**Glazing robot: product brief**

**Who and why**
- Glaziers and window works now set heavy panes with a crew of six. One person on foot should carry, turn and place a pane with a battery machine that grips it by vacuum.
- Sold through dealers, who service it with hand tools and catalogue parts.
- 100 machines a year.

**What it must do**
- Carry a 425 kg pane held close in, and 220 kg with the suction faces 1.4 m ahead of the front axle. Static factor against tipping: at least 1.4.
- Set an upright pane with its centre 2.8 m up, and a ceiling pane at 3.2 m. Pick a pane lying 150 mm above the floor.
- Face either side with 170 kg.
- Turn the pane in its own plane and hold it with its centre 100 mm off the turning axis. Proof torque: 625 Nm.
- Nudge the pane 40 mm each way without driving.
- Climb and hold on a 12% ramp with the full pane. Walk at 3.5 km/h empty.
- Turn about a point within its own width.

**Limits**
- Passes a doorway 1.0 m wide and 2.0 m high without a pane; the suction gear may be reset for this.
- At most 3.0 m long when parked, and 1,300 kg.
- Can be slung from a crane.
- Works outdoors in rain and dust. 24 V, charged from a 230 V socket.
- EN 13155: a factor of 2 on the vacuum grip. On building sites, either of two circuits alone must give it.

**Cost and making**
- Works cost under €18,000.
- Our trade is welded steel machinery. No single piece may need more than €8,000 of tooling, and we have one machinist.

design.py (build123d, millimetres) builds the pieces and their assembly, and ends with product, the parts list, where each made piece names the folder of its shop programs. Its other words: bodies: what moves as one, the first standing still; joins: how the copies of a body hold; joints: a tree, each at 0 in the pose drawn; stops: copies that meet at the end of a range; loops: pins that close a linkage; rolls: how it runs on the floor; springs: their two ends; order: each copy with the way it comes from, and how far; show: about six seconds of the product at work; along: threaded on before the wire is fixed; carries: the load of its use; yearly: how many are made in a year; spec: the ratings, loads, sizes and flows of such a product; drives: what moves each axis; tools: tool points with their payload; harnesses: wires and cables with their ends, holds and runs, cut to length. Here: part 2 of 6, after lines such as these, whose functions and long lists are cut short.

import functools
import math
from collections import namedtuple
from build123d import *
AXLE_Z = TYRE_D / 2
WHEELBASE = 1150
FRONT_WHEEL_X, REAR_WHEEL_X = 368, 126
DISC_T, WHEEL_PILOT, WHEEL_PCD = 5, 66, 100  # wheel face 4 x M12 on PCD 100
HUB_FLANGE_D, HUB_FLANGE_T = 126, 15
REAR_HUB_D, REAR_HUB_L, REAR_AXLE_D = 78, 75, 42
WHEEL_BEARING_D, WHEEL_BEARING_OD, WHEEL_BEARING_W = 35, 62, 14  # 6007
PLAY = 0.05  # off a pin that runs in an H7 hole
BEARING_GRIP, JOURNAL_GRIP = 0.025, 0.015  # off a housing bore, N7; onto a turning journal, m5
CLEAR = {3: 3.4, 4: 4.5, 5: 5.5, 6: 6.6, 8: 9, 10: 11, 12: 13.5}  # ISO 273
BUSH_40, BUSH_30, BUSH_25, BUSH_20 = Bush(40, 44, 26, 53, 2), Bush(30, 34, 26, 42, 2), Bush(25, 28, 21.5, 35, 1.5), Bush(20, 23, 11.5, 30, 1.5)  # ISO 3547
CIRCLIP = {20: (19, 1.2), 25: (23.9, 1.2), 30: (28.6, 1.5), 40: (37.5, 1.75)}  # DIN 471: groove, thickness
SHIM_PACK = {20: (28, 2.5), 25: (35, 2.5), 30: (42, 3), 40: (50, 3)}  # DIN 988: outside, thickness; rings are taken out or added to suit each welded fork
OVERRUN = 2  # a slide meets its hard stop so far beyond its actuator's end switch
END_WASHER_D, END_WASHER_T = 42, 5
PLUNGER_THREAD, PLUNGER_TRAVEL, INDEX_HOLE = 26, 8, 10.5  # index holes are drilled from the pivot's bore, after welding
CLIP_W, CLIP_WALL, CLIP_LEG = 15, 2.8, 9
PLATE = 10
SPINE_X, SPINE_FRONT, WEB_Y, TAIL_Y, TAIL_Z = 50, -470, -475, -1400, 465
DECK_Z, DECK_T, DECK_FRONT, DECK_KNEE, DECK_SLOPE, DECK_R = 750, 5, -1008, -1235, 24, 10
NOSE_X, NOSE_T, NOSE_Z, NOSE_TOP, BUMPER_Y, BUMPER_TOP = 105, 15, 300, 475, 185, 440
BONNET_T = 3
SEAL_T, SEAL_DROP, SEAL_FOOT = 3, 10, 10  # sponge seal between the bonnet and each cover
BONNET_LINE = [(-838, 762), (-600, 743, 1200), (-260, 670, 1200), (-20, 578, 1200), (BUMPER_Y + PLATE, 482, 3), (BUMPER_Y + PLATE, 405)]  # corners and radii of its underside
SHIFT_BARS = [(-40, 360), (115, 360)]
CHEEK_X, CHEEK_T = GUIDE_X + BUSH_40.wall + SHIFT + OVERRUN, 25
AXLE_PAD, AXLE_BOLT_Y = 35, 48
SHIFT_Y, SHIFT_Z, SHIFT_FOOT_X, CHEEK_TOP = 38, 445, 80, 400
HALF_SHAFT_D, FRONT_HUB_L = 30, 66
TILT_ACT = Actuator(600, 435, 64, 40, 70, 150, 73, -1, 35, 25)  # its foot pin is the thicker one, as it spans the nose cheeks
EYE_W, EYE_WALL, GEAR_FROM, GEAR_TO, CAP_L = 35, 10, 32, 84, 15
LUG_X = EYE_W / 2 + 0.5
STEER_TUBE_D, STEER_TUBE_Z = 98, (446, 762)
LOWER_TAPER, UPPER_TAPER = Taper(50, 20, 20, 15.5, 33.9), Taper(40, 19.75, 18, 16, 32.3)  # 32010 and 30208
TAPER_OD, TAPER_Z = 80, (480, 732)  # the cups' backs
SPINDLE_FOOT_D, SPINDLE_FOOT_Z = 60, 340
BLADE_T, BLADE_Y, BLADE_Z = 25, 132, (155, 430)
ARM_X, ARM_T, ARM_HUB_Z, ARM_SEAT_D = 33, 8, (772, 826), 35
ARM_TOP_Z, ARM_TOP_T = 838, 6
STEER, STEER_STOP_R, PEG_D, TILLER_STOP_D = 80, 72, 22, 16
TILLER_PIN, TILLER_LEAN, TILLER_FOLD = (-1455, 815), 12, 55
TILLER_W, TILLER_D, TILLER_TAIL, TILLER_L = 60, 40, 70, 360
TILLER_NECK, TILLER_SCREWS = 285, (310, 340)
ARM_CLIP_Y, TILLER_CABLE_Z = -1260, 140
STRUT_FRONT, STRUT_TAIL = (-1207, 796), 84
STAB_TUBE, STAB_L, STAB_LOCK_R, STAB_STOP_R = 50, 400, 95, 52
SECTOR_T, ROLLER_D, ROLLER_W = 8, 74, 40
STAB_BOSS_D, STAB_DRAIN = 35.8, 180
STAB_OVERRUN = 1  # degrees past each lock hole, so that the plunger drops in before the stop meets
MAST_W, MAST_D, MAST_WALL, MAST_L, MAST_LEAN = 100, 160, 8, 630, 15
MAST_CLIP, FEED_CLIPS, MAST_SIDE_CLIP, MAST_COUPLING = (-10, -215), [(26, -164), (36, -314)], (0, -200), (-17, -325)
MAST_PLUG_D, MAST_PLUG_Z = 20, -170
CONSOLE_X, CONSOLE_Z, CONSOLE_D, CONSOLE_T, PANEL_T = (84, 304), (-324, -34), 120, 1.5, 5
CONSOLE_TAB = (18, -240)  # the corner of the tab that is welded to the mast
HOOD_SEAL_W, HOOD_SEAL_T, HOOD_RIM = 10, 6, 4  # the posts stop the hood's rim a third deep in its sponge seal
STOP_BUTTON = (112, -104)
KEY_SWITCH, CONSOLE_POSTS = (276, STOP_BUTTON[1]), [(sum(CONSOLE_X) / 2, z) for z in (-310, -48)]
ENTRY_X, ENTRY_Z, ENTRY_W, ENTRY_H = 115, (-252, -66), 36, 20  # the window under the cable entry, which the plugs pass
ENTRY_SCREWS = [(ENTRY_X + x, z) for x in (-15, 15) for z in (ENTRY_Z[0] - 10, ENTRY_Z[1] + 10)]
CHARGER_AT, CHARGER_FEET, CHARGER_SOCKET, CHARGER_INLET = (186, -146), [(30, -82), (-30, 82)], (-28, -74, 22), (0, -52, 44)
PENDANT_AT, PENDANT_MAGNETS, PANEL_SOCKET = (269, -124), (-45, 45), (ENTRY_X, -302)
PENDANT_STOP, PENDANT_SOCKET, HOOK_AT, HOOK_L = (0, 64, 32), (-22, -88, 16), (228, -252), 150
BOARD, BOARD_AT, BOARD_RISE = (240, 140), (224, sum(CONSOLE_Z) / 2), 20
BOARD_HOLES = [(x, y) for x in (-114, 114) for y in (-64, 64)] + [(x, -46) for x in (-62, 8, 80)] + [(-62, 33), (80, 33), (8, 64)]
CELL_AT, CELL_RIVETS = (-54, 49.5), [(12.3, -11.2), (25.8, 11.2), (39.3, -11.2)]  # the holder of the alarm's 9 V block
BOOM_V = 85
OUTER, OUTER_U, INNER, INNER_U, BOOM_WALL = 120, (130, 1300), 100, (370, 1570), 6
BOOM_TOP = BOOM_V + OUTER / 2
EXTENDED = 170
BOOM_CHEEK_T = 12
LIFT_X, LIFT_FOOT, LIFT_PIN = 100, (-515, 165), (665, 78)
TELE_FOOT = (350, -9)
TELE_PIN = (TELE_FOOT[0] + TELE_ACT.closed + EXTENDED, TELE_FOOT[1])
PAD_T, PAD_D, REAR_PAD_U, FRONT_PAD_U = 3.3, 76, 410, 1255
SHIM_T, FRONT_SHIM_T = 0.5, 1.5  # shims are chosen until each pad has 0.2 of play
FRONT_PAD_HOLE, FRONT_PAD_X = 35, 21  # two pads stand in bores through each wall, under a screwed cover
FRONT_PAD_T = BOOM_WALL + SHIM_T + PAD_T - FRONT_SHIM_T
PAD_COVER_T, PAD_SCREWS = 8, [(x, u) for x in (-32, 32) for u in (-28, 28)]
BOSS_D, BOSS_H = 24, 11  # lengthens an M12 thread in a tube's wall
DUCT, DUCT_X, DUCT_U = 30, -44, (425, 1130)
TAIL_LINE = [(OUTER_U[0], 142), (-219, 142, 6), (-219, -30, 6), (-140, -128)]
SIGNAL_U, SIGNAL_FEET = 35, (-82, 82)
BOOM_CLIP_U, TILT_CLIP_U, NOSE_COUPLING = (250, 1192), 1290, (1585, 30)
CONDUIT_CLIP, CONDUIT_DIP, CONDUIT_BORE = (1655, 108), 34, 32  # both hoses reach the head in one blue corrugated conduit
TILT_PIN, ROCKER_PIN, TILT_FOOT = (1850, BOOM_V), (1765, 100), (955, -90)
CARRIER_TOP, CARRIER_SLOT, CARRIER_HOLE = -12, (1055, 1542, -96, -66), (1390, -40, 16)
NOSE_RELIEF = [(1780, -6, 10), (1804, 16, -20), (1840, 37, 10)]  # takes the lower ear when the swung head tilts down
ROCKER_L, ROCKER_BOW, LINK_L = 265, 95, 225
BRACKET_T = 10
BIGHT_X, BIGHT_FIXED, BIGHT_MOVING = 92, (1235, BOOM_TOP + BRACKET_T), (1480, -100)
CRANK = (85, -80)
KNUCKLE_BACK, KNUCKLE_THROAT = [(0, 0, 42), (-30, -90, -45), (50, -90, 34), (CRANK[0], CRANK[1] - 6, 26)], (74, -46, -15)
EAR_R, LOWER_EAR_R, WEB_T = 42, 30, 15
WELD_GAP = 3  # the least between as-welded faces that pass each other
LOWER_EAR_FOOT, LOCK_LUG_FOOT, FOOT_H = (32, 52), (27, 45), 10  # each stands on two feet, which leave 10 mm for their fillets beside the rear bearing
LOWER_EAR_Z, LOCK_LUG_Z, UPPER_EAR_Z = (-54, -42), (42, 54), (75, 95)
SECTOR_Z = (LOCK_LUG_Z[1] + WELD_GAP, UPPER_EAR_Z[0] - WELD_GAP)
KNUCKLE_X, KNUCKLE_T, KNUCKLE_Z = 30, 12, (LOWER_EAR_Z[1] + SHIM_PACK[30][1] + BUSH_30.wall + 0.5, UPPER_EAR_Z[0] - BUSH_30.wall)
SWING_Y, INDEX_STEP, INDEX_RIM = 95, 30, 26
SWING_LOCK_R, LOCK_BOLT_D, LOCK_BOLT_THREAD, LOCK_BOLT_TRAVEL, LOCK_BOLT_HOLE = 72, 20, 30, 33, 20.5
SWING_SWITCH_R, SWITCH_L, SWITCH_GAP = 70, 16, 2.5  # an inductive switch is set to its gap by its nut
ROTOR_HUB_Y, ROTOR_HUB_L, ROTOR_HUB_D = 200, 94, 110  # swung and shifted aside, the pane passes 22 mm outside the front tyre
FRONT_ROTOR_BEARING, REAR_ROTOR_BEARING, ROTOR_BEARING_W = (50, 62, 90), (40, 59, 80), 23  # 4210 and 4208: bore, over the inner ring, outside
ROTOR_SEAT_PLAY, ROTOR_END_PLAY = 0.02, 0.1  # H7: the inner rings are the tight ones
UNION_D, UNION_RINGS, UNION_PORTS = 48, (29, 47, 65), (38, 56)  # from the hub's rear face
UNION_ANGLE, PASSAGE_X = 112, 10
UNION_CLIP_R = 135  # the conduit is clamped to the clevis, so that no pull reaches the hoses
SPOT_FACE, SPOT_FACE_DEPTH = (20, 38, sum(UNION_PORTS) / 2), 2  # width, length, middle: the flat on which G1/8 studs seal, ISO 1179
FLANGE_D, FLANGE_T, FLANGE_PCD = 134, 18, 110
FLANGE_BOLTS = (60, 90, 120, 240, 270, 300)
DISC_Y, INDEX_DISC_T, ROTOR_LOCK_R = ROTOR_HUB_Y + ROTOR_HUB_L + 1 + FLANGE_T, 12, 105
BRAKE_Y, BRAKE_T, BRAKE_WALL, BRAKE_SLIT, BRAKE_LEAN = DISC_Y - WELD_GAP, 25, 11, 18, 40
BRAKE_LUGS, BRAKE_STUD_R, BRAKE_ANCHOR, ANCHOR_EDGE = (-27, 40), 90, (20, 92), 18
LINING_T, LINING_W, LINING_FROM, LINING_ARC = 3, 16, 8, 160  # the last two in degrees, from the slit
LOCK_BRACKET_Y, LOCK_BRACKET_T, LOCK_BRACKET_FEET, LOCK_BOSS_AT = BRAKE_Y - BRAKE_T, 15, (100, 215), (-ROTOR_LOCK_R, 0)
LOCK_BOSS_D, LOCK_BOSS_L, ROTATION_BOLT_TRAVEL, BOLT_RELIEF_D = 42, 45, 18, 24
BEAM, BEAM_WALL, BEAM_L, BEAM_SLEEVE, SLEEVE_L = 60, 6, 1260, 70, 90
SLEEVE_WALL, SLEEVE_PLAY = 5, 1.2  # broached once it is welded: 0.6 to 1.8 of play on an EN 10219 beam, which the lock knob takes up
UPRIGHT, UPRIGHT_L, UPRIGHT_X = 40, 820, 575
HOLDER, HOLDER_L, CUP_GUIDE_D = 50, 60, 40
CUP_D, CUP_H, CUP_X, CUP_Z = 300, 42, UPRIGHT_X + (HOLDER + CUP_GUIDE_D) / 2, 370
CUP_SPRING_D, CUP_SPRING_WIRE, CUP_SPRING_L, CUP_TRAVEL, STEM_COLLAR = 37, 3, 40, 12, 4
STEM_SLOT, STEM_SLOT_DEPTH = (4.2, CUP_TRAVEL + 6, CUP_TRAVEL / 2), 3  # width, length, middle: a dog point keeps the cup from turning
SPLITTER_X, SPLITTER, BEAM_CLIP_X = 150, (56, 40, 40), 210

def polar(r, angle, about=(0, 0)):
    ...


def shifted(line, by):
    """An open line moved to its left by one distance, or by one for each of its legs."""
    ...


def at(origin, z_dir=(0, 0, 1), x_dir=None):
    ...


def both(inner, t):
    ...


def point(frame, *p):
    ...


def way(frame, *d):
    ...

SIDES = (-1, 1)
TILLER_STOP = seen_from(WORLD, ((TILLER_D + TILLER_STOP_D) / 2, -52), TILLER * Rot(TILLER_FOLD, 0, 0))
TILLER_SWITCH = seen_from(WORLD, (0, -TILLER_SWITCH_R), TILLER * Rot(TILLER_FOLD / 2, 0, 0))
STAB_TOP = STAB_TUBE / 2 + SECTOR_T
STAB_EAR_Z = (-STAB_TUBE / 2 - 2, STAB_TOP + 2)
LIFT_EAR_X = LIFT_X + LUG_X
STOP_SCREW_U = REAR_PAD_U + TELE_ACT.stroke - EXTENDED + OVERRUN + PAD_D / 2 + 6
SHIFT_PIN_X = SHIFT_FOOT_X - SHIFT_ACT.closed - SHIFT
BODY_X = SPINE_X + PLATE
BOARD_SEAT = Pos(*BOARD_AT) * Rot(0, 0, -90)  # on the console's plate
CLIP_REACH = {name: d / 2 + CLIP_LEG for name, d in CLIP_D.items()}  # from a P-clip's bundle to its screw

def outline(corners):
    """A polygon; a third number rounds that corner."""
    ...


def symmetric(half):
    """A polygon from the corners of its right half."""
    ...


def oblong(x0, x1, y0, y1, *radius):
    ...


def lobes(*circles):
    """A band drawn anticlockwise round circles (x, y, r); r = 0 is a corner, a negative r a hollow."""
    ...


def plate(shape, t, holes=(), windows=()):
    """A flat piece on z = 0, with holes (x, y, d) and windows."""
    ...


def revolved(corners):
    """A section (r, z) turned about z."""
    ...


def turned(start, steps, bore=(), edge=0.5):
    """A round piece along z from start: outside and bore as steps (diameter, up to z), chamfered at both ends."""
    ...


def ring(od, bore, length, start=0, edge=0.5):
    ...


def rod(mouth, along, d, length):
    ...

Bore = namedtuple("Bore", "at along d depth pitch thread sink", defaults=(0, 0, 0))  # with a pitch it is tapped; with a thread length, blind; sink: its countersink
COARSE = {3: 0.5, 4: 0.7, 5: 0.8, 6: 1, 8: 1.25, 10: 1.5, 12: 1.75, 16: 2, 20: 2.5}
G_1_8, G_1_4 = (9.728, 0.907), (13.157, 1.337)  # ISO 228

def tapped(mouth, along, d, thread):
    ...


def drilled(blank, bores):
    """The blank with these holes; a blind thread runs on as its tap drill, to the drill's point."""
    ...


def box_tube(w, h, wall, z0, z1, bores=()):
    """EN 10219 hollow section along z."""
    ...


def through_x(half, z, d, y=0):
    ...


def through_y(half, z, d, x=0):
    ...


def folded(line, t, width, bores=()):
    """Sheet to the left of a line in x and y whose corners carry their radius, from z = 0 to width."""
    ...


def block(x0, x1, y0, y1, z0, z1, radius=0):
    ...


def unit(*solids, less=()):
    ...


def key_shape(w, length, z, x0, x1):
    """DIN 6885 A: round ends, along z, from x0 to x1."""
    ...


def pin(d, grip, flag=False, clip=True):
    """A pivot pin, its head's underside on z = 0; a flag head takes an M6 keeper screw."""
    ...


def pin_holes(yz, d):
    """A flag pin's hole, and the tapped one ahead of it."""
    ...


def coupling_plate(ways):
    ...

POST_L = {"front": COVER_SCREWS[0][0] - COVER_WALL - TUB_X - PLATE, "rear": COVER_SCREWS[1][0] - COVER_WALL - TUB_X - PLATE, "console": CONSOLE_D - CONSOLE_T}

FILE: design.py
def make_control_board():
    holes = [*[(*p, 3.2) for p in BOARD_HOLES], *[(CELL_AT[0] + x, CELL_AT[1] + y, 2.3) for x, y in CELL_RIVETS]]
    return plate(oblong(-BOARD[0] / 2, BOARD[0] / 2, -BOARD[1] / 2, BOARD[1] / 2), 1.6, holes)


def console_rim(grow):
    """The hood's edges, moved outward by grow."""
    return CONSOLE_X[0] - grow, CONSOLE_X[1] + grow, CONSOLE_Z[0] - grow, CONSOLE_Z[1] + grow


def entry_window(wider, longer):
    return oblong(ENTRY_X - ENTRY_W / 2 - wider, ENTRY_X + ENTRY_W / 2 + wider, ENTRY_Z[0] - longer, ENTRY_Z[1] + longer, 5)


def make_console_plate():
    """Its screws go in with thread sealant."""
    (x0, x1, z0, z1), (tab_x, tab_z), (cx, cz), (clip_x, clip_z) = console_rim(HOOD_SEAL_W / 2), CONSOLE_TAB, CHARGER_AT, FEED_CLIPS[1]
    shape = outline([(tab_x, z0, 3), (x1, z0, 3), (x1, z1, 3), (x0, z1, 3), (x0, tab_z, 10), (tab_x, tab_z, 3)])
    holes = [*[(*p, CLEAR[6]) for p in CONSOLE_POSTS], (*PANEL_SOCKET, 16), (clip_x + CLIP_REACH["feed"], clip_z, 6), *[(*p, 5) for p in ENTRY_SCREWS]]
    holes += [(cx - x, cz + z, 5) for x, z in CHARGER_FEET] + [(*point(BOARD_SEAT, *p)[:2], 3) for p in BOARD_HOLES]
    return plate(shape, PANEL_T, holes, [entry_window(0, 0)])


def make_cable_hook():
    return plate(outline([(0, -16), (HOOK_L, -12, 10), (HOOK_L, 25, 4), (HOOK_L - 12, 25, 4), (HOOK_L - 12, 0, 4), (0, 0)]), PANEL_T)


CONSOLE_POST_BORES = [tapped((0, 0, POST_L["console"]), (0, 0, -1), 6, 12), tapped((0, 0, 0), (0, 0, 1), 6, 12)]


def make_console_post():
    return drilled(turned(0, [(14, POST_L["console"])]), CONSOLE_POST_BORES)


HOOD_X, HOOD_TOP = console_rim(-CONSOLE_T)[:2], CONSOLE_D - CONSOLE_T
HOOD_LINE = [(CONSOLE_Z[0] + CONSOLE_T, HOOD_RIM), *[(z, HOOD_TOP, CONSOLE_T) for z in console_rim(-CONSOLE_T)[2:]], (CONSOLE_Z[1] - CONSOLE_T, HOOD_RIM)]
HOOD_HOLES = [*[(*p, CLEAR[6]) for p in CONSOLE_POSTS], (*STOP_BUTTON, 22.3), (*KEY_SWITCH, 22.3)]  # IEC 60947-5-1, D22
HOOD = HOOD_LINE, CONSOLE_T, HOOD_X[1] - HOOD_X[0], [Bore((z, CONSOLE_D, x - HOOD_X[0]), (0, -1, 0), d, CONSOLE_T) for x, z, d in HOOD_HOLES]


def make_console_hood():
    """Face, top and bottom in one; the sides are welded on tight."""
    return folded(*HOOD)


def make_hood_side():
    return plate(outline(shifted(HOOD_LINE, CONSOLE_T)), CONSOLE_T)


# ======== Front axle

AXLE_CHEEK_BORES = [tapped((s * AXLE_BOLT_Y, AXLE_Z + AXLE_PAD, CHEEK_T / 2), (0, 1, 0), 12, 24) for s in SIDES]


def make_axle_cheek():
    seat, rear, front = AXLE_Z + AXLE_PAD, SHIFT_BARS[0][0] - 40, SHIFT_BARS[1][0] + 40
    shape = outline([(rear, seat, 8), (70, seat), (front, 325, 20), (front, CHEEK_TOP, 20), (rear, CHEEK_TOP, 20)])
    return drilled(plate(shape, CHEEK_T, [(*p, 30) for p in SHIFT_BARS]), AXLE_CHEEK_BORES)


SHIFT_BAR_X = CHEEK_X + CHEEK_T - 1
SHIFT_BAR_BORES = [tapped((0, 0, s * SHIFT_BAR_X), (0, 0, -s), 12, 24) for s in SIDES]


def make_shift_bar():
    return drilled(turned(-SHIFT_BAR_X, [(30 - PLAY, -CHEEK_X), (40 - PLAY, CHEEK_X), (30 - PLAY, SHIFT_BAR_X)], edge=1), SHIFT_BAR_BORES)


def make_axle_lug():
    return plate(lobes((-CHEEK_X - CHEEK_T - 8, CHEEK_TOP, 0), (-CHEEK_X - 7, CHEEK_TOP, 0), (SHIFT_PIN_X, SHIFT_Z, 21)), PLATE, [(SHIFT_PIN_X, SHIFT_Z, 20)])


WHEEL_BOLTS = [polar(WHEEL_PCD / 2, 45 + 90 * k) for k in range(4)]
HUB_BORES = [Bore((*p, 0), (0, 0, -1), 12, HUB_FLANGE_T, COARSE[12]) for p in WHEEL_BOLTS]
HUB_FACE = [(HUB_FLANGE_D, 0), (WHEEL_PILOT - 0.2, DISC_T + 1)]


def keyway(shaft, w):
    return block(0, shaft / 2 + 3.3, -w / 2, w / 2, -1000, 1000)


def make_front_hub():
    blank = turned(DISC_T + 1 - FRONT_HUB_L, [(WHEEL_PILOT, -HUB_FLANGE_T), *HUB_FACE], [(HALF_SHAFT_D, DISC_T + 1)], 1)
    return unit(drilled(blank, HUB_BORES), less=[keyway(HALF_SHAFT_D, 8)])


def make_end_washer():
    return ring(END_WASHER_D, 13, END_WASHER_T)


# ======== Steering and tiller

REAR_BEARING_X, REAR_AXLE_X = REAR_WHEEL_X - DISC_T - REAR_HUB_L, REAR_WHEEL_X - DISC_T - 1
REAR_AXLE_BORES = [tapped((0, 0, s * REAR_AXLE_X), (0, 0, -s), 12, 24) for s in SIDES]


def make_rear_hub():
    seat, w = WHEEL_BEARING_OD - BEARING_GRIP, WHEEL_BEARING_W
    return drilled(turned(-REAR_HUB_L, [(REAR_HUB_D, -HUB_FLANGE_T), *HUB_FACE], [(seat, w - REAR_HUB_L), (56, -w), (seat, DISC_T + 1)]), HUB_BORES)


def make_hub_spacer():
    return ring(REAR_AXLE_D, WHEEL_BEARING_D + 0.2, REAR_HUB_L - 2 * WHEEL_BEARING_W)


def make_rear_axle():
    seat = WHEEL_BEARING_D - 0.02
    return drilled(turned(-REAR_AXLE_X, [(seat, -REAR_BEARING_X), (REAR_AXLE_D, REAR_BEARING_X), (seat, REAR_AXLE_X)], edge=1), REAR_AXLE_BORES)


def make_steering_blade():
    (low, high), r = BLADE_Z, SPINDLE_FOOT_D / 2 + 0.2
    half = [(BLADE_Y, low, 30), (BLADE_Y, high - 75, 40), (60, high, 10), (r, high), (r, SPINDLE_FOOT_Z)]
    return plate(symmetric(half), BLADE_T, [(0, AXLE_Z, REAR_AXLE_D + 0.4)])


ARM_KEY = (10, 40, sum(ARM_HUB_Z) / 2)
STEERING_SPINDLE_BORES = [tapped((0, 0, ARM_HUB_Z[1] - 1), (0, 0, -1), 12, 24)]


def make_steering_spindle():
    steps = [(SPINDLE_FOOT_D, TAPER_Z[0] - LOWER_TAPER.width), (LOWER_TAPER.d, TAPER_Z[0] + 5), (LOWER_TAPER.d - 1, TAPER_Z[1] - 20), (UPPER_TAPER.d, ARM_HUB_Z[0]), (ARM_SEAT_D - 0.08, ARM_HUB_Z[1] - 1)]
    return unit(drilled(turned(SPINDLE_FOOT_Z, steps, edge=1), STEERING_SPINDLE_BORES), less=[key_shape(*ARM_KEY, ARM_SEAT_D / 2 - 5, 30)])


def make_dust_cap():
    return turned(-6, [(TAPER_OD + 0.05, 0), (STEER_TUBE_D, 6)], [(64, 1), (UPPER_TAPER.d + 0.6, 6)])


def make_arm_hub():
    return unit(ring(2 * ARM_X, ARM_SEAT_D, ARM_HUB_Z[1] - ARM_HUB_Z[0], ARM_HUB_Z[0]), less=[keyway(ARM_SEAT_D, ARM_KEY[0])])


def make_steering_stop():
    edge = polar(PEG_D / 2, -STEER)
    half = [(ARM_X + 12, -ARM_X - 10, 5), polar(STEER_STOP_R + 12, 90 - STEER, polar(34, -STEER)), polar(STEER_STOP_R + 12, 90 - STEER, edge), polar(50, 90 - STEER, edge), (ARM_X + 12, ARM_X + 10, 15)]
    return plate(symmetric(half), ARM_T, [(0, 0, 2 * ARM_X + 0.4)])


TILLER_SWITCH_BORES = [Bore((*TILLER_SWITCH, ARM_T), (0, 0, -1), 12, ARM_T, 1)]


def make_arm_cheek():
    front, low = -WHEELBASE + 25, ARM_HUB_Z[0] + ARM_T
    shape = outline([(-1462, 718, 10), (-1200, low), (front, low), (front, 850, 10), (-1492, 864, 15)])
    return plate(shape, ARM_T, [(*TILLER_PIN, 20), (*STRUT_FRONT, 15), (*TILLER_STOP, TILLER_STOP_D + 0.3)])


def make_switch_cheek():
    """The arm's right cheek, tapped for the tiller switch."""
    return drilled(make_arm_cheek(), TILLER_SWITCH_BORES)


def make_arm_top():
    lean = math.radians(TILLER_LEAN)
    stop = TILLER_PIN[0] + TILLER_D / 2 / math.cos(lean) - (ARM_TOP_Z - TILLER_PIN[1]) * math.tan(lean)
    return plate(oblong(-ARM_X, ARM_X, stop, -WHEELBASE - 36), ARM_TOP_T, [(CLIP_REACH["tiller"], ARM_CLIP_Y, 6)])


def make_tiller_stop():
    return turned(-ARM_X - ARM_T, [(TILLER_STOP_D, ARM_X + ARM_T)])


def make_arm_tab():
    y = STRUT_FRONT[0]
    return plate(lobes((y + 16, ARM_TOP_Z, 0), (y - 22, ARM_TOP_Z, 0), (*STRUT_FRONT, 11)), ARM_T, [(*STRUT_FRONT, 6)])


TILLER_BORES = [through_x(TILLER_W / 2, 0, 30.2), Bore((0, TILLER_D / 2, TILLER_CABLE_Z), (0, -1, 0), 30, 3), *[Bore((0, TILLER_D / 2, z), (0, -1, 0), CLEAR[6], 3) for z in TILLER_SCREWS]]


def make_tiller_tube():
    return box_tube(TILLER_W, TILLER_D, 3, -TILLER_TAIL, TILLER_L, TILLER_BORES)


def make_tiller_backing():
    """Inside the tube, it takes the head's screws."""
    return plate(oblong(-10, 10, TILLER_SCREWS[0] - 12, TILLER_L - 5), 6, [(0, z, 6) for z in TILLER_SCREWS])


def make_tiller_boss():
    return ring(30, BUSH_20.od, 2 * ARM_X - 4, 2 - ARM_X)


def make_tiller_tab():
    return plate(lobes((TILLER_D / 2, -TILLER_TAIL, 0), (-TILLER_D / 2, -TILLER_TAIL, 0), (0, -STRUT_TAIL, 11)), ARM_T, [(0, -STRUT_TAIL, 6)])


# ======== Stabilisers

STABILISER_BORES = [through_y(STAB_TUBE / 2, 0, STAB_BOSS_D + 0.2), through_x(STAB_TUBE / 2, STAB_DRAIN, 10)]


def make_stabiliser_tube():
    return box_tube(STAB_TUBE, STAB_TUBE, 4, -30, STAB_L, STABILISER_BORES)


def make_stabiliser_boss():
    return ring(STAB_BOSS_D, BUSH_25.od, STAB_TOP + STAB_TUBE / 2, -STAB_TUBE / 2)


def make_stabiliser_sector():
    with BuildSketch() as sector:
        Circle(STAB_LOCK_R + 16)
        with Locations((-28, 28)):
            Rectangle(200, 200, align=(Align.MIN, Align.MAX), mode=Mode.INTERSECT)
        SlotArc(Edge.make_three_point_arc(*[polar(STAB_STOP_R, a) for a in (-89.5 - STAB_OVERRUN, -45, STAB_OVERRUN - 0.5)]), 11, mode=Mode.SUBTRACT)
    return plate(sector.sketch, SECTOR_T, [(0, 0, STAB_BOSS_D + 0.4), (0, -STAB_LOCK_R, INDEX_HOLE), (STAB_LOCK_R, 0, INDEX_HOLE)])


def make_stabiliser_end():
    return plate(oblong(-STAB_TUBE / 2, STAB_TUBE / 2, -STAB_TUBE / 2, STAB_TUBE / 2, 8), PLATE, [(0, 0, 25.3)])


ROLLER_AXLE_BORES = [tapped((0, 0, ROLLER_W + 0.4), (0, 0, -1), 12, 24)]


def make_roller_axle():
    return drilled(turned(-PLATE - 8, [(25, ROLLER_W + 0.4)]), ROLLER_AXLE_BORES)


def make_roller():
    r, bore = ROLLER_D / 2, 12.6
    return revolved([(bore, 1), (bore + 1, 0), (r - 5, 0), (r, 5), (r, ROLLER_W - 5), (r - 5, ROLLER_W), (bore + 1, ROLLER_W), (bore, ROLLER_W - 1)])


# ======== Pins

LINK_GRIP = 2 * (KNUCKLE_X + KNUCKLE_T)
HINGE_GRIP = 2 * (ARM_X + ARM_T)
FORK_GRIP = 2 * (LUG_X + PLATE)
NOSE_GRIP = INNER + 2 * PLATE
BOOM_GRIP = OUTER + 2 * BOOM_CHEEK_T
SWING_GRIP = UPPER_EAR_Z[1] - LOWER_EAR_Z[0]
STAB_GRIP = STAB_EAR_Z[1] - STAB_EAR_Z[0] + 2 * PLATE


def make_boom_pin():
    return pin(40, BOOM_GRIP, flag=True)


def make_lift_pin():
    return pin(20, LIFT_EAR_X + PLATE - OUTER / 2 - 1.5, flag=True, clip=False)


def make_tilt_pin():
    return pin(30, NOSE_GRIP, flag=True)


def make_swing_pin():
    return pin(30, SWING_GRIP, flag=True, clip=False)


def make_stabiliser_pin():
    return pin(25, STAB_GRIP)


def make_nose_pin():
    return pin(20, NOSE_GRIP, flag=True)


def make_tilt_foot_pin():
    return pin(TILT_ACT.foot, NOSE_GRIP, flag=True)


def make_link_pin():
    return pin(20, LINK_GRIP)


def make_hinge_pin():
    return pin(20, HINGE_GRIP)


def make_fork_pin():
    return pin(20, FORK_GRIP)


# ======== Outer boom

WALLS = (0, 90, 180, 270)


def wall_hole(size, angle, beside, z, d, pitch=0):
    return Bore((*polar(beside, angle + 90, polar(size / 2, angle)), z), (*polar(-1, angle), 0), d, BOOM_WALL, pitch)


OUTER_BOOM_BORES = [
    *[wall_hole(OUTER, a, s * FRONT_PAD_X, FRONT_PAD_U, FRONT_PAD_HOLE) for a in WALLS for s in SIDES],
    *[wall_hole(OUTER, a, x, FRONT_PAD_U + u, 8, COARSE[8]) for a in WALLS for x, u in PAD_SCREWS],
    wall_hole(OUTER, 270, 0, STOP_SCREW_U, 12, COARSE[12]),
    wall_hole(OUTER, 270, DUCT_X + CLIP_REACH["loop"], BOOM_CLIP_U[0], 6, COARSE[6]),
]


def make_outer_boom():
    return box_tube(OUTER, OUTER, BOOM_WALL, *OUTER_U, OUTER_BOOM_BORES)


def make_boom_cheek():
    front, low = LIFT_PIN[0] + 50, BOOM_V - OUTER / 2
    shape = outline([(-224, BOOM_TOP, 8), (-224, -32, 8), (-142, -134, 8), (170, -145, 15), (363, low, 20), (front, low, 10), (front, BOOM_TOP, 4)])
    return plate(shape, BOOM_CHEEK_T, [*pin_holes((0, 0), 40), (*LIFT_PIN, 20)], [oblong(-150, -40, 82, 122, 15)])


TAIL_BORES = [Bore((SIGNAL_U + u, TAIL_LINE[0][1], OUTER / 2), (0, -1, 0), 3, 3, COARSE[3]) for u in SIGNAL_FEET]


def make_boom_tail():
    return folded(TAIL_LINE, 3, OUTER, TAIL_BORES)


def make_lift_boss():
    return ring(40, 20, LIFT_X - LUG_X - BOOM_GRIP / 2)


def make_lift_bridge():
    return plate(oblong(0, LIFT_EAR_X + PLATE - BOOM_GRIP / 2, -45, 45), BOOM_CHEEK_T)


def make_lift_ear():
    top = BOOM_TOP - BOOM_CHEEK_T
    return plate(lobes((LIFT_PIN[0] + 45, top, 0), (LIFT_PIN[0] - 45, top, 0), (*LIFT_PIN, 33)), PLATE, pin_holes(LIFT_PIN, 20))


def make_telescope_lug():
    u, top = TELE_FOOT[0], BOOM_V - OUTER / 2
    return plate(lobes((u + 22, top, 0), (u - 60, top, 0), (*TELE_FOOT, 22)), PLATE, [(*TELE_FOOT, 20)])


def make_lifting_eye():
    return plate(lobes((-28, 0, 0), (28, 0, 0), (0, 85, 36)), 15, [(0, 85, 38)])


def make_cable_duct():
    return box_tube(DUCT, DUCT, 2, *DUCT_U)


def make_conduit_bracket():
    (_, clip), u, inner, outer = BOOM_CLIP_U, BIGHT_FIXED[0], OUTER / 2 - 8, BIGHT_X + 20
    shape = outline([(DUCT_X - 10, clip - 14, 4), (outer, clip - 14, 4), (outer, u + 20, 4), (inner, u + 20, 4), (inner, clip + 14, 5), (DUCT_X - 10, clip + 14, 4)])
    return plate(shape, BRACKET_T, [(BIGHT_X - CLIP_REACH["bight"], u, 6), (DUCT_X + CLIP_REACH["boom"], clip, 6)])


def make_conduit_shelf():
    u = BIGHT_MOVING[0]
    return plate(oblong(NOSE_GRIP / 2, BIGHT_X + 32, TILT_FOOT[0] + 40, u + 20, 4), 6, [(BIGHT_X - CLIP_REACH["bight"], u, 6), (BIGHT_X - CLIP_REACH["actuator"], TILT_CLIP_U, 6)])


def make_front_pad():
    return turned(0, [(FRONT_PAD_HOLE - 0.2, FRONT_PAD_T)])


def make_front_shim():
    return plate(Circle(FRONT_PAD_HOLE / 2 - 0.2), FRONT_SHIM_T)


def make_pad_cover():
    return plate(oblong(-45, 45, -40, 40, 8), PAD_COVER_T, [(*p, CLEAR[8]) for p in PAD_SCREWS])


BOSS_BORES = [Bore((0, 0, BOSS_H), (0, 0, -1), 12, BOSS_H, COARSE[12])]


def make_stop_boss():
    return drilled(turned(0, [(BOSS_D, BOSS_H)]), BOSS_BORES)


# ======== Inner boom and tilt linkage

INNER_BOOM_BORES = [wall_hole(INNER, a, 0, REAR_PAD_U, 20) for a in WALLS]


def make_inner_boom():
    return box_tube(INNER, INNER, BOOM_WALL, *INNER_U, INNER_BOOM_BORES)


def make_rear_pad():
    return turned(-BOOM_WALL, [(20.08, 0), (PAD_D, PAD_T)])


def make_rear_shim():
    return plate(Circle(PAD_D / 2), SHIM_T, [(0, 0, 20.4)])

def make_boom_end():
    return plate(oblong(-INNER / 2, INNER / 2, -INNER / 2, INNER / 2, 2 * BOOM_WALL), 5)


def make_nose_cheek():
    rear, throat = TILT_FOOT[0] - 28, OUTER_U[1] + EXTENDED + OVERRUN
    shape = lobes((rear + 10, -125, 10), (1590, -100, 45), *NOSE_RELIEF, (*TILT_PIN, 44), (throat, 129, 0), (throat - 12, CARRIER_TOP + 12, -12), (rear + 10, CARRIER_TOP - 10, 10))
    holes = [*pin_holes(TILT_PIN, 30), *pin_holes(TILT_FOOT, TILT_ACT.foot), *pin_holes(ROCKER_PIN, 20), *pin_holes(TELE_PIN, 20), (*polar(CLIP_REACH["conduit"], -90 - CONDUIT_DIP, CONDUIT_CLIP), 6)]
    return plate(shape, PLATE, [*holes, CARRIER_HOLE], [oblong(*CARRIER_SLOT, 14)])


def make_nose_coupling_plate():
    return coupling_plate(3)


def make_nose_boss():
    return ring(36, 20, INNER / 2 - LUG_X)


def make_tilt_foot_boss():
    return ring(40, TILT_ACT.foot, INNER / 2 - LUG_X)


def make_rocker():
    """Bowed, to pass the knuckle when the cups face up."""
    return plate(lobes((0, 0, 29), (ROCKER_BOW, 42, 110), (ROCKER_L, 0, 24), (ROCKER_BOW, 66, -85)), KNUCKLE_T, [(0, 0, 36.4), (ROCKER_L, 0, 20)])


def make_rocker_boss():
    return ring(36, BUSH_20.od, INNER - 4, 2 - INNER / 2)


def make_tilt_link():
    return plate(lobes((0, 0, 22), (LINK_L / 2, 100, 135), (LINK_L, 0, 22), (LINK_L / 2, 160, -150)), PLATE, [(x, 0, BUSH_20.od) for x in (0, LINK_L)])


def make_link_spacer():
    return ring(34, BUSH_20.od, EYE_W + 1, -(EYE_W + 1) / 2)


# ======== Head

def make_knuckle_plate():
    top, under = SECTOR_Z[0], KNUCKLE_THROAT[1] - KNUCKLE_THROAT[2]
    shape = lobes(*KNUCKLE_BACK, KNUCKLE_THROAT, (SWING_Y, under, 0), (SWING_Y, top, 0), (SWING_Y - KNUCKLE_X, top, 0))
    return plate(shape, KNUCKLE_T, [(0, 0, 48.4), (*CRANK, 20)])


def make_tilt_boss():
    return ring(48, BUSH_30.od, INNER - 5, 2.5 - INNER / 2)


def make_swing_block():
    return unit(block(-KNUCKLE_X, KNUCKLE_X, -KNUCKLE_X, KNUCKLE_X, *KNUCKLE_Z), less=[rod((0, 0, KNUCKLE_Z[0]), (0, 0, 1), BUSH_30.od, SWING_GRIP)])


def make_swing_index():
    with BuildSketch() as sector:
        Circle(SWING_LOCK_R + INDEX_RIM)
        with Locations((0, -25)):
            Rectangle(200, 100, align=(Align.CENTER, Align.MAX), mode=Mode.SUBTRACT)
        fillet(sector.vertices(), 12)
        Rectangle(2 * KNUCKLE_X + 0.2, 2 * KNUCKLE_X + 0.2, mode=Mode.SUBTRACT)
    return plate(sector.sketch, SECTOR_Z[1] - SECTOR_Z[0], [(*polar(SWING_LOCK_R, a), LOCK_BOLT_HOLE) for a in range(0, 181, INDEX_STEP)])


def make_swing_flag():
    """The swing switch sees it only while the head points straight ahead."""
    return plate(oblong(-8, 8, KNUCKLE_X, SWING_SWITCH_R + 9), 8)


EAR_ROOT = ROTOR_HUB_Y - SWING_Y


def ear_foot(inner, outer):
    """The corners of an ear's right foot."""
    return [(outer, EAR_ROOT), (inner, EAR_ROOT), (inner, EAR_ROOT - FOOT_H, FOOT_H - 2)]


def ear_thread(z, y, d, pitch):
    return [Bore((0, y, z[1] - z[0]), (0, 0, -1), d, z[1] - z[0], pitch)]


UPPER_EAR_BORES, LOWER_EAR_BORES = ear_thread(UPPER_EAR_Z, SWING_LOCK_R, LOCK_BOLT_THREAD, 2), ear_thread(LOWER_EAR_Z, SWING_SWITCH_R, 12, 1)


def make_upper_clevis_ear():
    shape = lobes((EAR_R, EAR_ROOT, 0), (-EAR_R, EAR_ROOT, 0), (0, 0, EAR_R))
    return drilled(plate(shape, UPPER_EAR_Z[1] - UPPER_EAR_Z[0], pin_holes((0, 0), 30)), UPPER_EAR_BORES)


def make_lower_clevis_ear():
    r = LOWER_EAR_R
    shape = symmetric([(r, -r, r - 1), (r, KNUCKLE_X + KNUCKLE_T + 5, 30), (LOWER_EAR_FOOT[1], EAR_ROOT - 2 * FOOT_H, 20), *ear_foot(*LOWER_EAR_FOOT)])
    return drilled(plate(shape, LOWER_EAR_Z[1] - LOWER_EAR_Z[0], [(0, 0, 30)]), LOWER_EAR_BORES)


def make_lock_lug():
    """Its rear edge meets a knuckle plate at each end of the swing, and is relieved to pass the swing block's corners."""
    back, relief = KNUCKLE_X + KNUCKLE_T, round(math.hypot(KNUCKLE_X, KNUCKLE_X)) + WELD_GAP + 1
    shape = symmetric([(16, relief, 5), (24, back), (LOCK_LUG_FOOT[1], back, 3), *ear_foot(*LOCK_LUG_FOOT)])
    return plate(shape, LOCK_LUG_Z[1] - LOCK_LUG_Z[0], [(0, SWING_LOCK_R, LOCK_BOLT_D)])


def make_clevis_web():
    """Its tongue carries the conduit's clamp."""
    clip = polar(UNION_CLIP_R, -UNION_ANGLE)
    screw, top = polar(CLIP_REACH["conduit"], -UNION_ANGLE - 90, clip), UPPER_EAR_Z[1] + 10
    tongue = [(-70, -72, 20), (*polar(18, -UNION_ANGLE - 45, screw), 10), (*polar(18, -UNION_ANGLE + 45, clip), 10), (-22, -72, 15)]
    return plate(outline([(70, -72, 12), (70, top, 20), (-70, top, 20), *tongue]), WEB_T, [(0, 0, ROTOR_HUB_D + 0.4), (*screw, 6)])


# Each way of the union has a port for its hose and one for its vacuum sensor.
HOSE_MOUTHS, SENSOR_MOUTHS = ([at((*polar(ROTOR_HUB_D / 2 - SPOT_FACE_DEPTH, a), z), (*polar(1, a), 0), (*polar(1, a + 90), 0)) for z in UNION_PORTS] for a in (90, 0))
ROTOR_HUB_BORES = [Bore(point(m, 0, 0, 0), way(m, 0, 0, -1), G_1_8[0], 29, G_1_8[1], 9) for m in HOSE_MOUTHS + SENSOR_MOUTHS]
ROTOR_SEATS = [od + ROTOR_SEAT_PLAY for *_, od in (REAR_ROTOR_BEARING, FRONT_ROTOR_BEARING)]


def make_rotor_hub():
    """Two bearing seats; between them the grooves of a two-way rotary union."""
    land, (rear, front), w, r = UNION_D + 0.2, ROTOR_SEATS, ROTOR_BEARING_W, ROTOR_HUB_D / 2
    grooves = [step for z in sorted(UNION_RINGS + UNION_PORTS) for step in ((land, z - 2), (UNION_D + 5, z + 2))]
    bore = [(rear, w + ROTOR_END_PLAY), (rear - 8, w + 1), *grooves, (land, ROTOR_HUB_L - w - 1), (front - 10, ROTOR_HUB_L - w), (front, ROTOR_HUB_L)]
    flats = [Rot(0, 0, a) * key_shape(*SPOT_FACE, r - SPOT_FACE_DEPTH, r) for a in (90, 0)]
    return drilled(unit(turned(0, [(ROTOR_HUB_D, ROTOR_HUB_L)], bore, 1), less=flats), ROTOR_HUB_BORES)


ANCHOR_HOLES = [(s * BRAKE_ANCHOR[0], BRAKE_ANCHOR[1]) for s in SIDES]
LOCK_BOSS_BORES = ear_thread((0, LOCK_BOSS_L), 0, LOCK_BOLT_THREAD, 2)


def make_lock_bracket():
    """A saddle on the hub, which carries the lock's boss and the brake's ear."""
    anchors = [point(Rot(0, 0, BRAKE_LEAN), *p)[:2] for p in ANCHOR_HOLES]
    upper, lower = ((*polar(ROTOR_HUB_D / 2 + LOCK_BRACKET_T, a), 0) for a in LOCK_BRACKET_FEET)
    shape = lobes((0, 0, 0), upper, (*anchors[1], ANCHOR_EDGE), (*LOCK_BOSS_AT, LOCK_BOSS_D / 2 + LOCK_BRACKET_T + 1), lower)
    return plate(shape, LOCK_BRACKET_T, [(0, 0, ROTOR_HUB_D), (*LOCK_BOSS_AT, LOCK_BOSS_D + 0.4), *[(*p, CLEAR[12]) for p in anchors]])


def make_lock_boss():
    return drilled(turned(0, [(LOCK_BOSS_D, LOCK_BOSS_L)]), LOCK_BOSS_BORES)


BRAKE_COLLAR_BORES = [
    Bore((BRAKE_LUGS[0], -BRAKE_STUD_R, BRAKE_T / 2), (1, 0, 0), 12, -BRAKE_LUGS[0] - BRAKE_SLIT / 2, COARSE[12]),
    Bore((BRAKE_LUGS[1], -BRAKE_STUD_R, BRAKE_T / 2), (-1, 0, 0), CLEAR[12], BRAKE_LUGS[1] - BRAKE_SLIT / 2),
]


def make_brake_collar():
    """Its ear lies opposite the slit, so that it brakes alike both ways."""
    bore, (ear_x, ear_top), lug_end = FLANGE_D / 2 + LINING_T, (v + ANCHOR_EDGE for v in BRAKE_ANCHOR), -BRAKE_STUD_R - 13
    ear, lugs, slit = oblong(-ear_x, ear_x, 0, ear_top, ANCHOR_EDGE), oblong(*BRAKE_LUGS, lug_end, 0, 1), oblong(-BRAKE_SLIT / 2, BRAKE_SLIT / 2, lug_end, 0)
    with BuildSketch() as collar:
        Circle(bore + BRAKE_WALL)
        add([ear, lugs])
        fillet([v for v in collar.vertices() if math.isclose(math.hypot(v.X, v.Y), bore + BRAKE_WALL, abs_tol=0.01) and abs(v.X) < bore], 3)
        Circle(bore, mode=Mode.SUBTRACT)
        add(slit, mode=Mode.SUBTRACT)
    return drilled(plate(collar.sketch, BRAKE_T, [(*p, 12) for p in ANCHOR_HOLES]), BRAKE_COLLAR_BORES)


ROTOR_TAIL, ROTOR_NOSE = -16, DISC_Y - ROTOR_HUB_Y + 3
ROTOR_SPINDLE_BORES = [
    *[Bore((*polar(FLANGE_PCD / 2, a), ROTOR_NOSE - 3), (0, 0, -1), 12, FLANGE_T, COARSE[12]) for a in FLANGE_BOLTS],
    *[Bore((s * PASSAGE_X, 0, ROTOR_NOSE), (0, 0, -1), G_1_8[0], ROTOR_NOSE - z + 3, G_1_8[1], 9) for s, z in zip(SIDES, UNION_PORTS)],
    *[Bore((s * UNION_D / 2, 0, z), (-s, 0, 0), 4, UNION_D / 2 - PASSAGE_X, sink=6) for s, z in zip(SIDES, UNION_PORTS)],
]


def make_rotor_spindle():
    """Stepped: thread and rear journal pass clear through the O-rings, a cone leads them onto the seal land."""
    rear, front = ((d + JOURNAL_GRIP) / 2 for d, *_ in (REAR_ROTOR_BEARING, FRONT_ROTOR_BEARING))
    land, w, end, face = UNION_D / 2, ROTOR_BEARING_W, ROTOR_HUB_L, ROTOR_NOSE - 3
    shaft = [(0, ROTOR_TAIL), (rear - 1, ROTOR_TAIL), (rear, ROTOR_TAIL + 1), (rear, w), (land - 1, w), (land, w + 3), (land, end - w - 1), (front, end - w), (front, end)]
    flange = [(30, end), (30, end + 1), (FLANGE_D / 2, end + 1), (FLANGE_D / 2, face), (22, face), (22, ROTOR_NOSE - 1), (21, ROTOR_NOSE), (0, ROTOR_NOSE)]
    return drilled(revolved(shaft + flange), ROTOR_SPINDLE_BORES)


def make_index_disc():
    holes = [(*polar(ROTOR_LOCK_R, a), LOCK_BOLT_HOLE) for a in range(0, 360, INDEX_STEP)] + [(*polar(FLANGE_PCD / 2, a), CLEAR[12]) for a in FLANGE_BOLTS]
    return plate(Circle(ROTOR_LOCK_R + INDEX_RIM), INDEX_DISC_T, [(0, 0, 44.3), *holes])


SPLITTER_SCREWS = [(18, s * 12) for s in SIDES]
CROSSBEAM_BORES = [
    through_x(BEAM / 2, 0, 40),
    *[Bore((-BEAM / 2, 0, s * ROTOR_LOCK_R), (1, 0, 0), BOLT_RELIEF_D, BEAM_WALL) for s in SIDES],  # take the lock bolt's tip
    *[Bore((BEAM / 2, CLIP_REACH["hose"], s * BEAM_CLIP_X), (-1, 0, 0), 6, BEAM_WALL, 1) for s in SIDES],
    *[Bore((0, BEAM / 2, s * (UPRIGHT_X - k * 150)), (0, -1, 0), 10, BEAM_WALL) for s in SIDES for k in range(3)],
    *[Bore((y, -BEAM / 2, s * (SPLITTER_X + x)), (0, 1, 0), 6, BEAM_WALL, 1) for s in SIDES for x, y in SPLITTER_SCREWS],
]
BEAM_SLEEVE_BORES = [Bore((0, -BEAM_SLEEVE / 2, 0), (0, 1, 0), 12, SLEEVE_WALL, COARSE[12]), Bore((0, BEAM_SLEEVE / 2, 0), (0, -1, 0), 8.5, SLEEVE_WALL)]
UPRIGHT_BORES = [through_y(UPRIGHT / 2, s * (CUP_Z - k * 100), 10.5) for s in SIDES for k in range(3)]
HOLDER_BORES = [through_y(HOLDER / 2, 0, 10.5)]


def make_crossbeam():
    return box_tube(BEAM, BEAM, BEAM_WALL, -BEAM_L / 2, BEAM_L / 2, CROSSBEAM_BORES)


def make_beam_sleeve():
    half = (BEAM + SLEEVE_PLAY) / 2
    tube = box_tube(BEAM_SLEEVE, BEAM_SLEEVE, SLEEVE_WALL, -SLEEVE_L / 2, SLEEVE_L / 2, BEAM_SLEEVE_BORES)
    return unit(tube, less=[block(-half, half, -half, half, -SLEEVE_L, SLEEVE_L, SLEEVE_WALL)])


def make_knob_boss():
    return drilled(turned(0, [(BOSS_D, BOSS_H)]), BOSS_BORES)


def make_upright():
    return box_tube(UPRIGHT, UPRIGHT, 3, -UPRIGHT_L / 2, UPRIGHT_L / 2, UPRIGHT_BORES)


def make_cup_holder():
    return box_tube(HOLDER, HOLDER, 4, -HOLDER_L / 2, HOLDER_L / 2, HOLDER_BORES)


CUP_GUIDE_BORES = [Bore((CUP_GUIDE_D / 2, 0, 0), (-1, 0, 0), 6, 10, COARSE[6])]


def make_cup_guide():
    return drilled(ring(CUP_GUIDE_D, BUSH_20.od, HOLDER, -HOLDER / 2), CUP_GUIDE_BORES)


STEM_SEAT = HOLDER / 2 + BUSH_20.wall
CUP_BACK = HOLDER / 2 + CUP_SPRING_L + STEM_COLLAR


def make_cup_stem():
    steps = [(12, -STEM_SEAT - 3), (9.5, -STEM_SEAT), (20 - PLAY, STEM_SEAT + CUP_TRAVEL), (30, CUP_BACK - STEM_COLLAR), (39, CUP_BACK), (13.2, CUP_BACK + 3), (16, CUP_BACK + 22)]
    return unit(turned(-STEM_SEAT - 20, steps, edge=1.3), less=[key_shape(*STEM_SLOT, BUSH_20.d / 2 - STEM_SLOT_DEPTH, 12)])


def make_cup_spring():
    return ring(CUP_SPRING_D, CUP_SPRING_D - 2 * CUP_SPRING_WIRE, CUP_SPRING_L, edge=0)


SPLITTER_PORTS = {"front": (0, 1, 0), "rear": (0, -1, 0), "end": (-1, 0, 0), "under": (0, 0, -1)}
SPLITTER_MOUTHS = {name: at([w * size / 2 for w, size in zip(out, SPLITTER)], out) for name, out in SPLITTER_PORTS.items()}
SPLITTER_BORES = [
    *[Bore(point(m, 0, 0, 0), way(m, 0, 0, -1), G_1_8[0], 11, G_1_8[1], 8) for m in SPLITTER_MOUTHS.values()],
    through_y(SPLITTER[1] / 2, 0, 7), Bore((-SPLITTER[0] / 2, 0, 0), (1, 0, 0), 6, SPLITTER[0] / 2 - 1), Bore((0, 0, -SPLITTER[2] / 2), (0, 0, 1), 5.5, SPLITTER[2] / 2 - 1),
    *[Bore((*p, SPLITTER[2] / 2), (0, 0, -1), CLEAR[6], SPLITTER[2]) for p in SPLITTER_SCREWS],
]


def make_vacuum_splitter():
    return drilled(Box(*SPLITTER), SPLITTER_BORES)


# ======== Bought: standard parts

HEXAGON = {6: (10, 4, 5.2), 8: (13, 5.3, 6.8), 10: (16, 6.4, 8.4), 12: (18, 7.5, 10.8), 16: (24, 10, 14.8), 20: (30, 12.5, 18)}  # across flats, head, nut


def hexagon(af, z0, z1):
    with BuildPart(mode=Mode.PRIVATE) as part:
        with BuildSketch(Plane.XY.offset(z0)):
            RegularPolygon(af / 2, 6, major_radius=False)
        extrude(amount=z1 - z0)
    return part.part


def shank(d, length):
    return revolved([(0, -length), (0.4 * d, -length), (d / 2, 0.1 * d - length), (d / 2, 0), (0, 0)])


def disc(d, z0, z1, x=0, y=0):
    return rod((x, y, z0), (0, 0, 1), d, z1 - z0)


def make_hex_bolt(d, length):
    return unit(shank(d, length), hexagon(HEXAGON[d][0], 0, HEXAGON[d][1]))


def make_cap_screw(d, length):
    head, key = {3: (5.5, 2.5), 5: (8.5, 4), 6: (10, 5), 12: (18, 10)}[d]
    return unit(shank(d, length), disc(head, 0, d), less=[hexagon(key, d / 2, d)])


def make_button_screw(d, length):
    r, h, key = {5: (4.75, 2.75, 3), 6: (5.25, 3.3, 4), 8: (7, 4.4, 5)}[d]
    return unit(shank(d, length), revolved([(0, 0), (r, 0), (r, 0.2 * h), (0.65 * r, h, 0.4 * r), (0, h)]), less=[hexagon(key, 0.4 * h, h)])


def make_nut(d, height=None, insert=0):
    af, _, full = HEXAGON[d]
    collar = [disc(0.9 * af, full, full + insert)] if insert else []
    body = hexagon(af, 0, height or full) & turned(0, [(1.2 * af, height or full)], edge=0.11 * af)
    return unit(body, *collar, less=[disc(d, 0, 2 * full)])


def make_washer(d):
    return ring(*{6: (12, 6.4, 1.6), 12: (24, 13, 2.5)}[d], edge=0)


def make_slotted_nut(d, od, height):
    return unit(ring(od, d, height), less=[Rot(0, 0, a) * block(od / 2 - 2.5, od, -3, 3, 0, height) for a in WALLS])


def make_circlip(d):
    groove, t = CIRCLIP[d]
    band = 0.12 * d
    lugs = [disc(2 * band, 0, t, s * 1.5 * band, groove / 2 + 0.4 * band) for s in SIDES]
    holes = [disc(2, 0, t, s * 1.5 * band, groove / 2 + 0.6 * band) for s in SIDES]
    return unit(disc(groove + 1.6 * band, 0, t, 0, -0.25 * band), *lugs, less=[disc(groove, 0, t), block(-0.6 * band, 0.6 * band, 0, d, 0, t), *holes])


def make_shim_pack(d):
    od, t = SHIM_PACK[d]
    return ring(od, d + 0.1, t, edge=0)


def make_bush(b):
    return turned(b.wall - b.length, [(b.od, 0), (b.flange, b.wall)], [(b.d, b.wall)], 0.3)


def make_key(w, h, length):
    return unit(key_shape(w, length, 0, 0, h))


def make_o_ring(bore, cord):
    with BuildPart() as seal:
        Torus((bore + cord) / 2, cord / 2)
    return seal.part


def ball_track(play):
    """Where a wheel bearing's inner ring meets its balls and seals."""
    w = WHEEL_BEARING_W
    return [(43.7 + play, w / 2 - 3 + play), (40.5 + play, w / 2 + 3 - play), (43.7 + play, w)]


def make_wheel_bearing_outer_ring():
    return turned(0, [(WHEEL_BEARING_OD, WHEEL_BEARING_W)], ball_track(0.1))


def make_wheel_bearing_inner_ring():
    return turned(0, ball_track(0), [(WHEEL_BEARING_D, WHEEL_BEARING_W)])


def rotor_track(b, play):
    """Where a rotor bearing's inner ring meets its two rows of balls."""
    w = ROTOR_BEARING_W
    return [(b[1] + play, 4 + play), (b[1] - 3 + play, w - 4 - play), (b[1] + play, w)]


def make_rotor_outer_ring(b):
    return turned(0, [(b[2], ROTOR_BEARING_W)], rotor_track(b, 0.1))


def make_rotor_inner_ring(b):
    return turned(0, rotor_track(b, 0), [(b[0], ROTOR_BEARING_W)])


def make_taper_cup(b):
    return revolved([(b.race, 0), (TAPER_OD / 2, 0, 1.5), (TAPER_OD / 2, b.cup), (b.race + b.cup / 4, b.cup)])


def make_taper_cone(b):
    start, rib = b.width - b.cone, b.d / 2 + 7
    rollers = [(b.race - 0.02 + z / 4, z) for z in (start, b.cup)]
    return revolved([(b.d / 2, start), *rollers, (rib, b.cup + 1), (rib, b.width), (b.d / 2, b.width, 1.5)])


def make_shaft_seal():
    r = SPINDLE_FOOT_D / 2
    return revolved([(r + 1, 0), (TAPER_OD / 2, 0), (TAPER_OD / 2, 8), (38, 8), (38, 2), (r + 3, 2), (r + 3, 7), (r, 6)])


def make_clip(d):
    """Rubber-lined P-clip: the bundle runs along y, the screw is at +x."""
    r, reach = d / 2 + CLIP_WALL, d / 2 + CLIP_LEG
    start = (0, -CLIP_W / 2, r)
    return unit(rod(start, (0, 1, 0), 2 * r, CLIP_W), block(0, reach + 7.5, -CLIP_W / 2, CLIP_W / 2, 0, 2), less=[rod(start, (0, 1, 0), d, CLIP_W), disc(6.4, 0, 2, reach)])


def make_dog_screw():
    return unit(hexagon(8, 0, 5), disc(6, -9, 0), disc(4, -12, -9))


def make_standoff():
    return unit(shank(3, PANEL_T), hexagon(5.5, 0, BOARD_RISE), less=[disc(3, BOARD_RISE - 7, BOARD_RISE)])


def make_grommet(panel):
    return turned(-panel - 2, [(33, -panel), (30, 0), (36, 2)], [(24, 2)], 0.8)


def make_tube_plug(size, wall):
    a, b = size / 2, size / 2 - wall
    return unit(block(-a, a, -a, a, 0, 4, 2 * wall), block(-b, b, -b, b, -14, 0, wall), less=[block(2 - b, b - 2, 2 - b, b - 2, -14, 0, 1)])


def make_hole_plug():
    return turned(-MAST_WALL, [(MAST_PLUG_D + 0.08, 0), (MAST_PLUG_D + 6, 2)], edge=1)


def make_bonnet_seal(s):
    """An L of sponge rubber: its foot sticks under the bonnet, and the cover's edge squeezes its upright."""
    line = [*BONNET_LINE[:4], BONNET_LINE[4][:2]]
    upright = both(BODY_X, SEAL_T)[s > 0] * folded(shifted(line, -SEAL_DROP), SEAL_DROP + BONNET_T, SEAL_T)
    foot = both(BODY_X - SEAL_FOOT, SEAL_FOOT + 1)[s > 0] * folded(line, -SEAL_T, SEAL_FOOT + 1)
    return unit(upright, foot) & block(-2 * BODY_X, 2 * BODY_X, SPINE_FRONT + 1, BUMPER_Y, 0, DECK_Z)


def make_hood_seal():
    return plate(oblong(*console_rim(HOOD_SEAL_W / 2), 3), HOOD_SEAL_T, windows=[oblong(*console_rim(-HOOD_SEAL_W / 2))])


def make_edge_trim():
    half = SPINE_X - 2
    return unit(block(-half, half, -2, 8, -2, BONNET_T + 2), less=[block(-half, half, 0, 8, 0, BONNET_T)])


def make_duct_bush():
    a, b = DUCT / 2, DUCT / 2 - 1.96
    return unit(block(-a, a, -a, a, 0, 2, 4), block(-b, b, -b, b, -10, 0, 2), less=[block(1 - b, b - 1, 1 - b, b - 1, -10, 2, 1)])


def make_index_plunger_body():
    return unit(shank(16, PLUNGER_THREAD), hexagon(19, 0, 8), less=[disc(10.06, -PLUNGER_THREAD, 8), disc(13, -18, -14 + PLUNGER_TRAVEL)])


def make_index_plunger_pin():
    tip = -PLUNGER_THREAD - PLUNGER_TRAVEL
    return revolved([(0, tip), (4.2, tip), (5, tip + 0.8), (5, -18), (6.4, -18), (6.4, -14), (5, -14), (5, 8.3), (9.6, 8.3), (9.6, 20, 6), (15.5, 25, 3), (15.5, 32, 4), (6, 37.3, 8), (0, 37.3)])
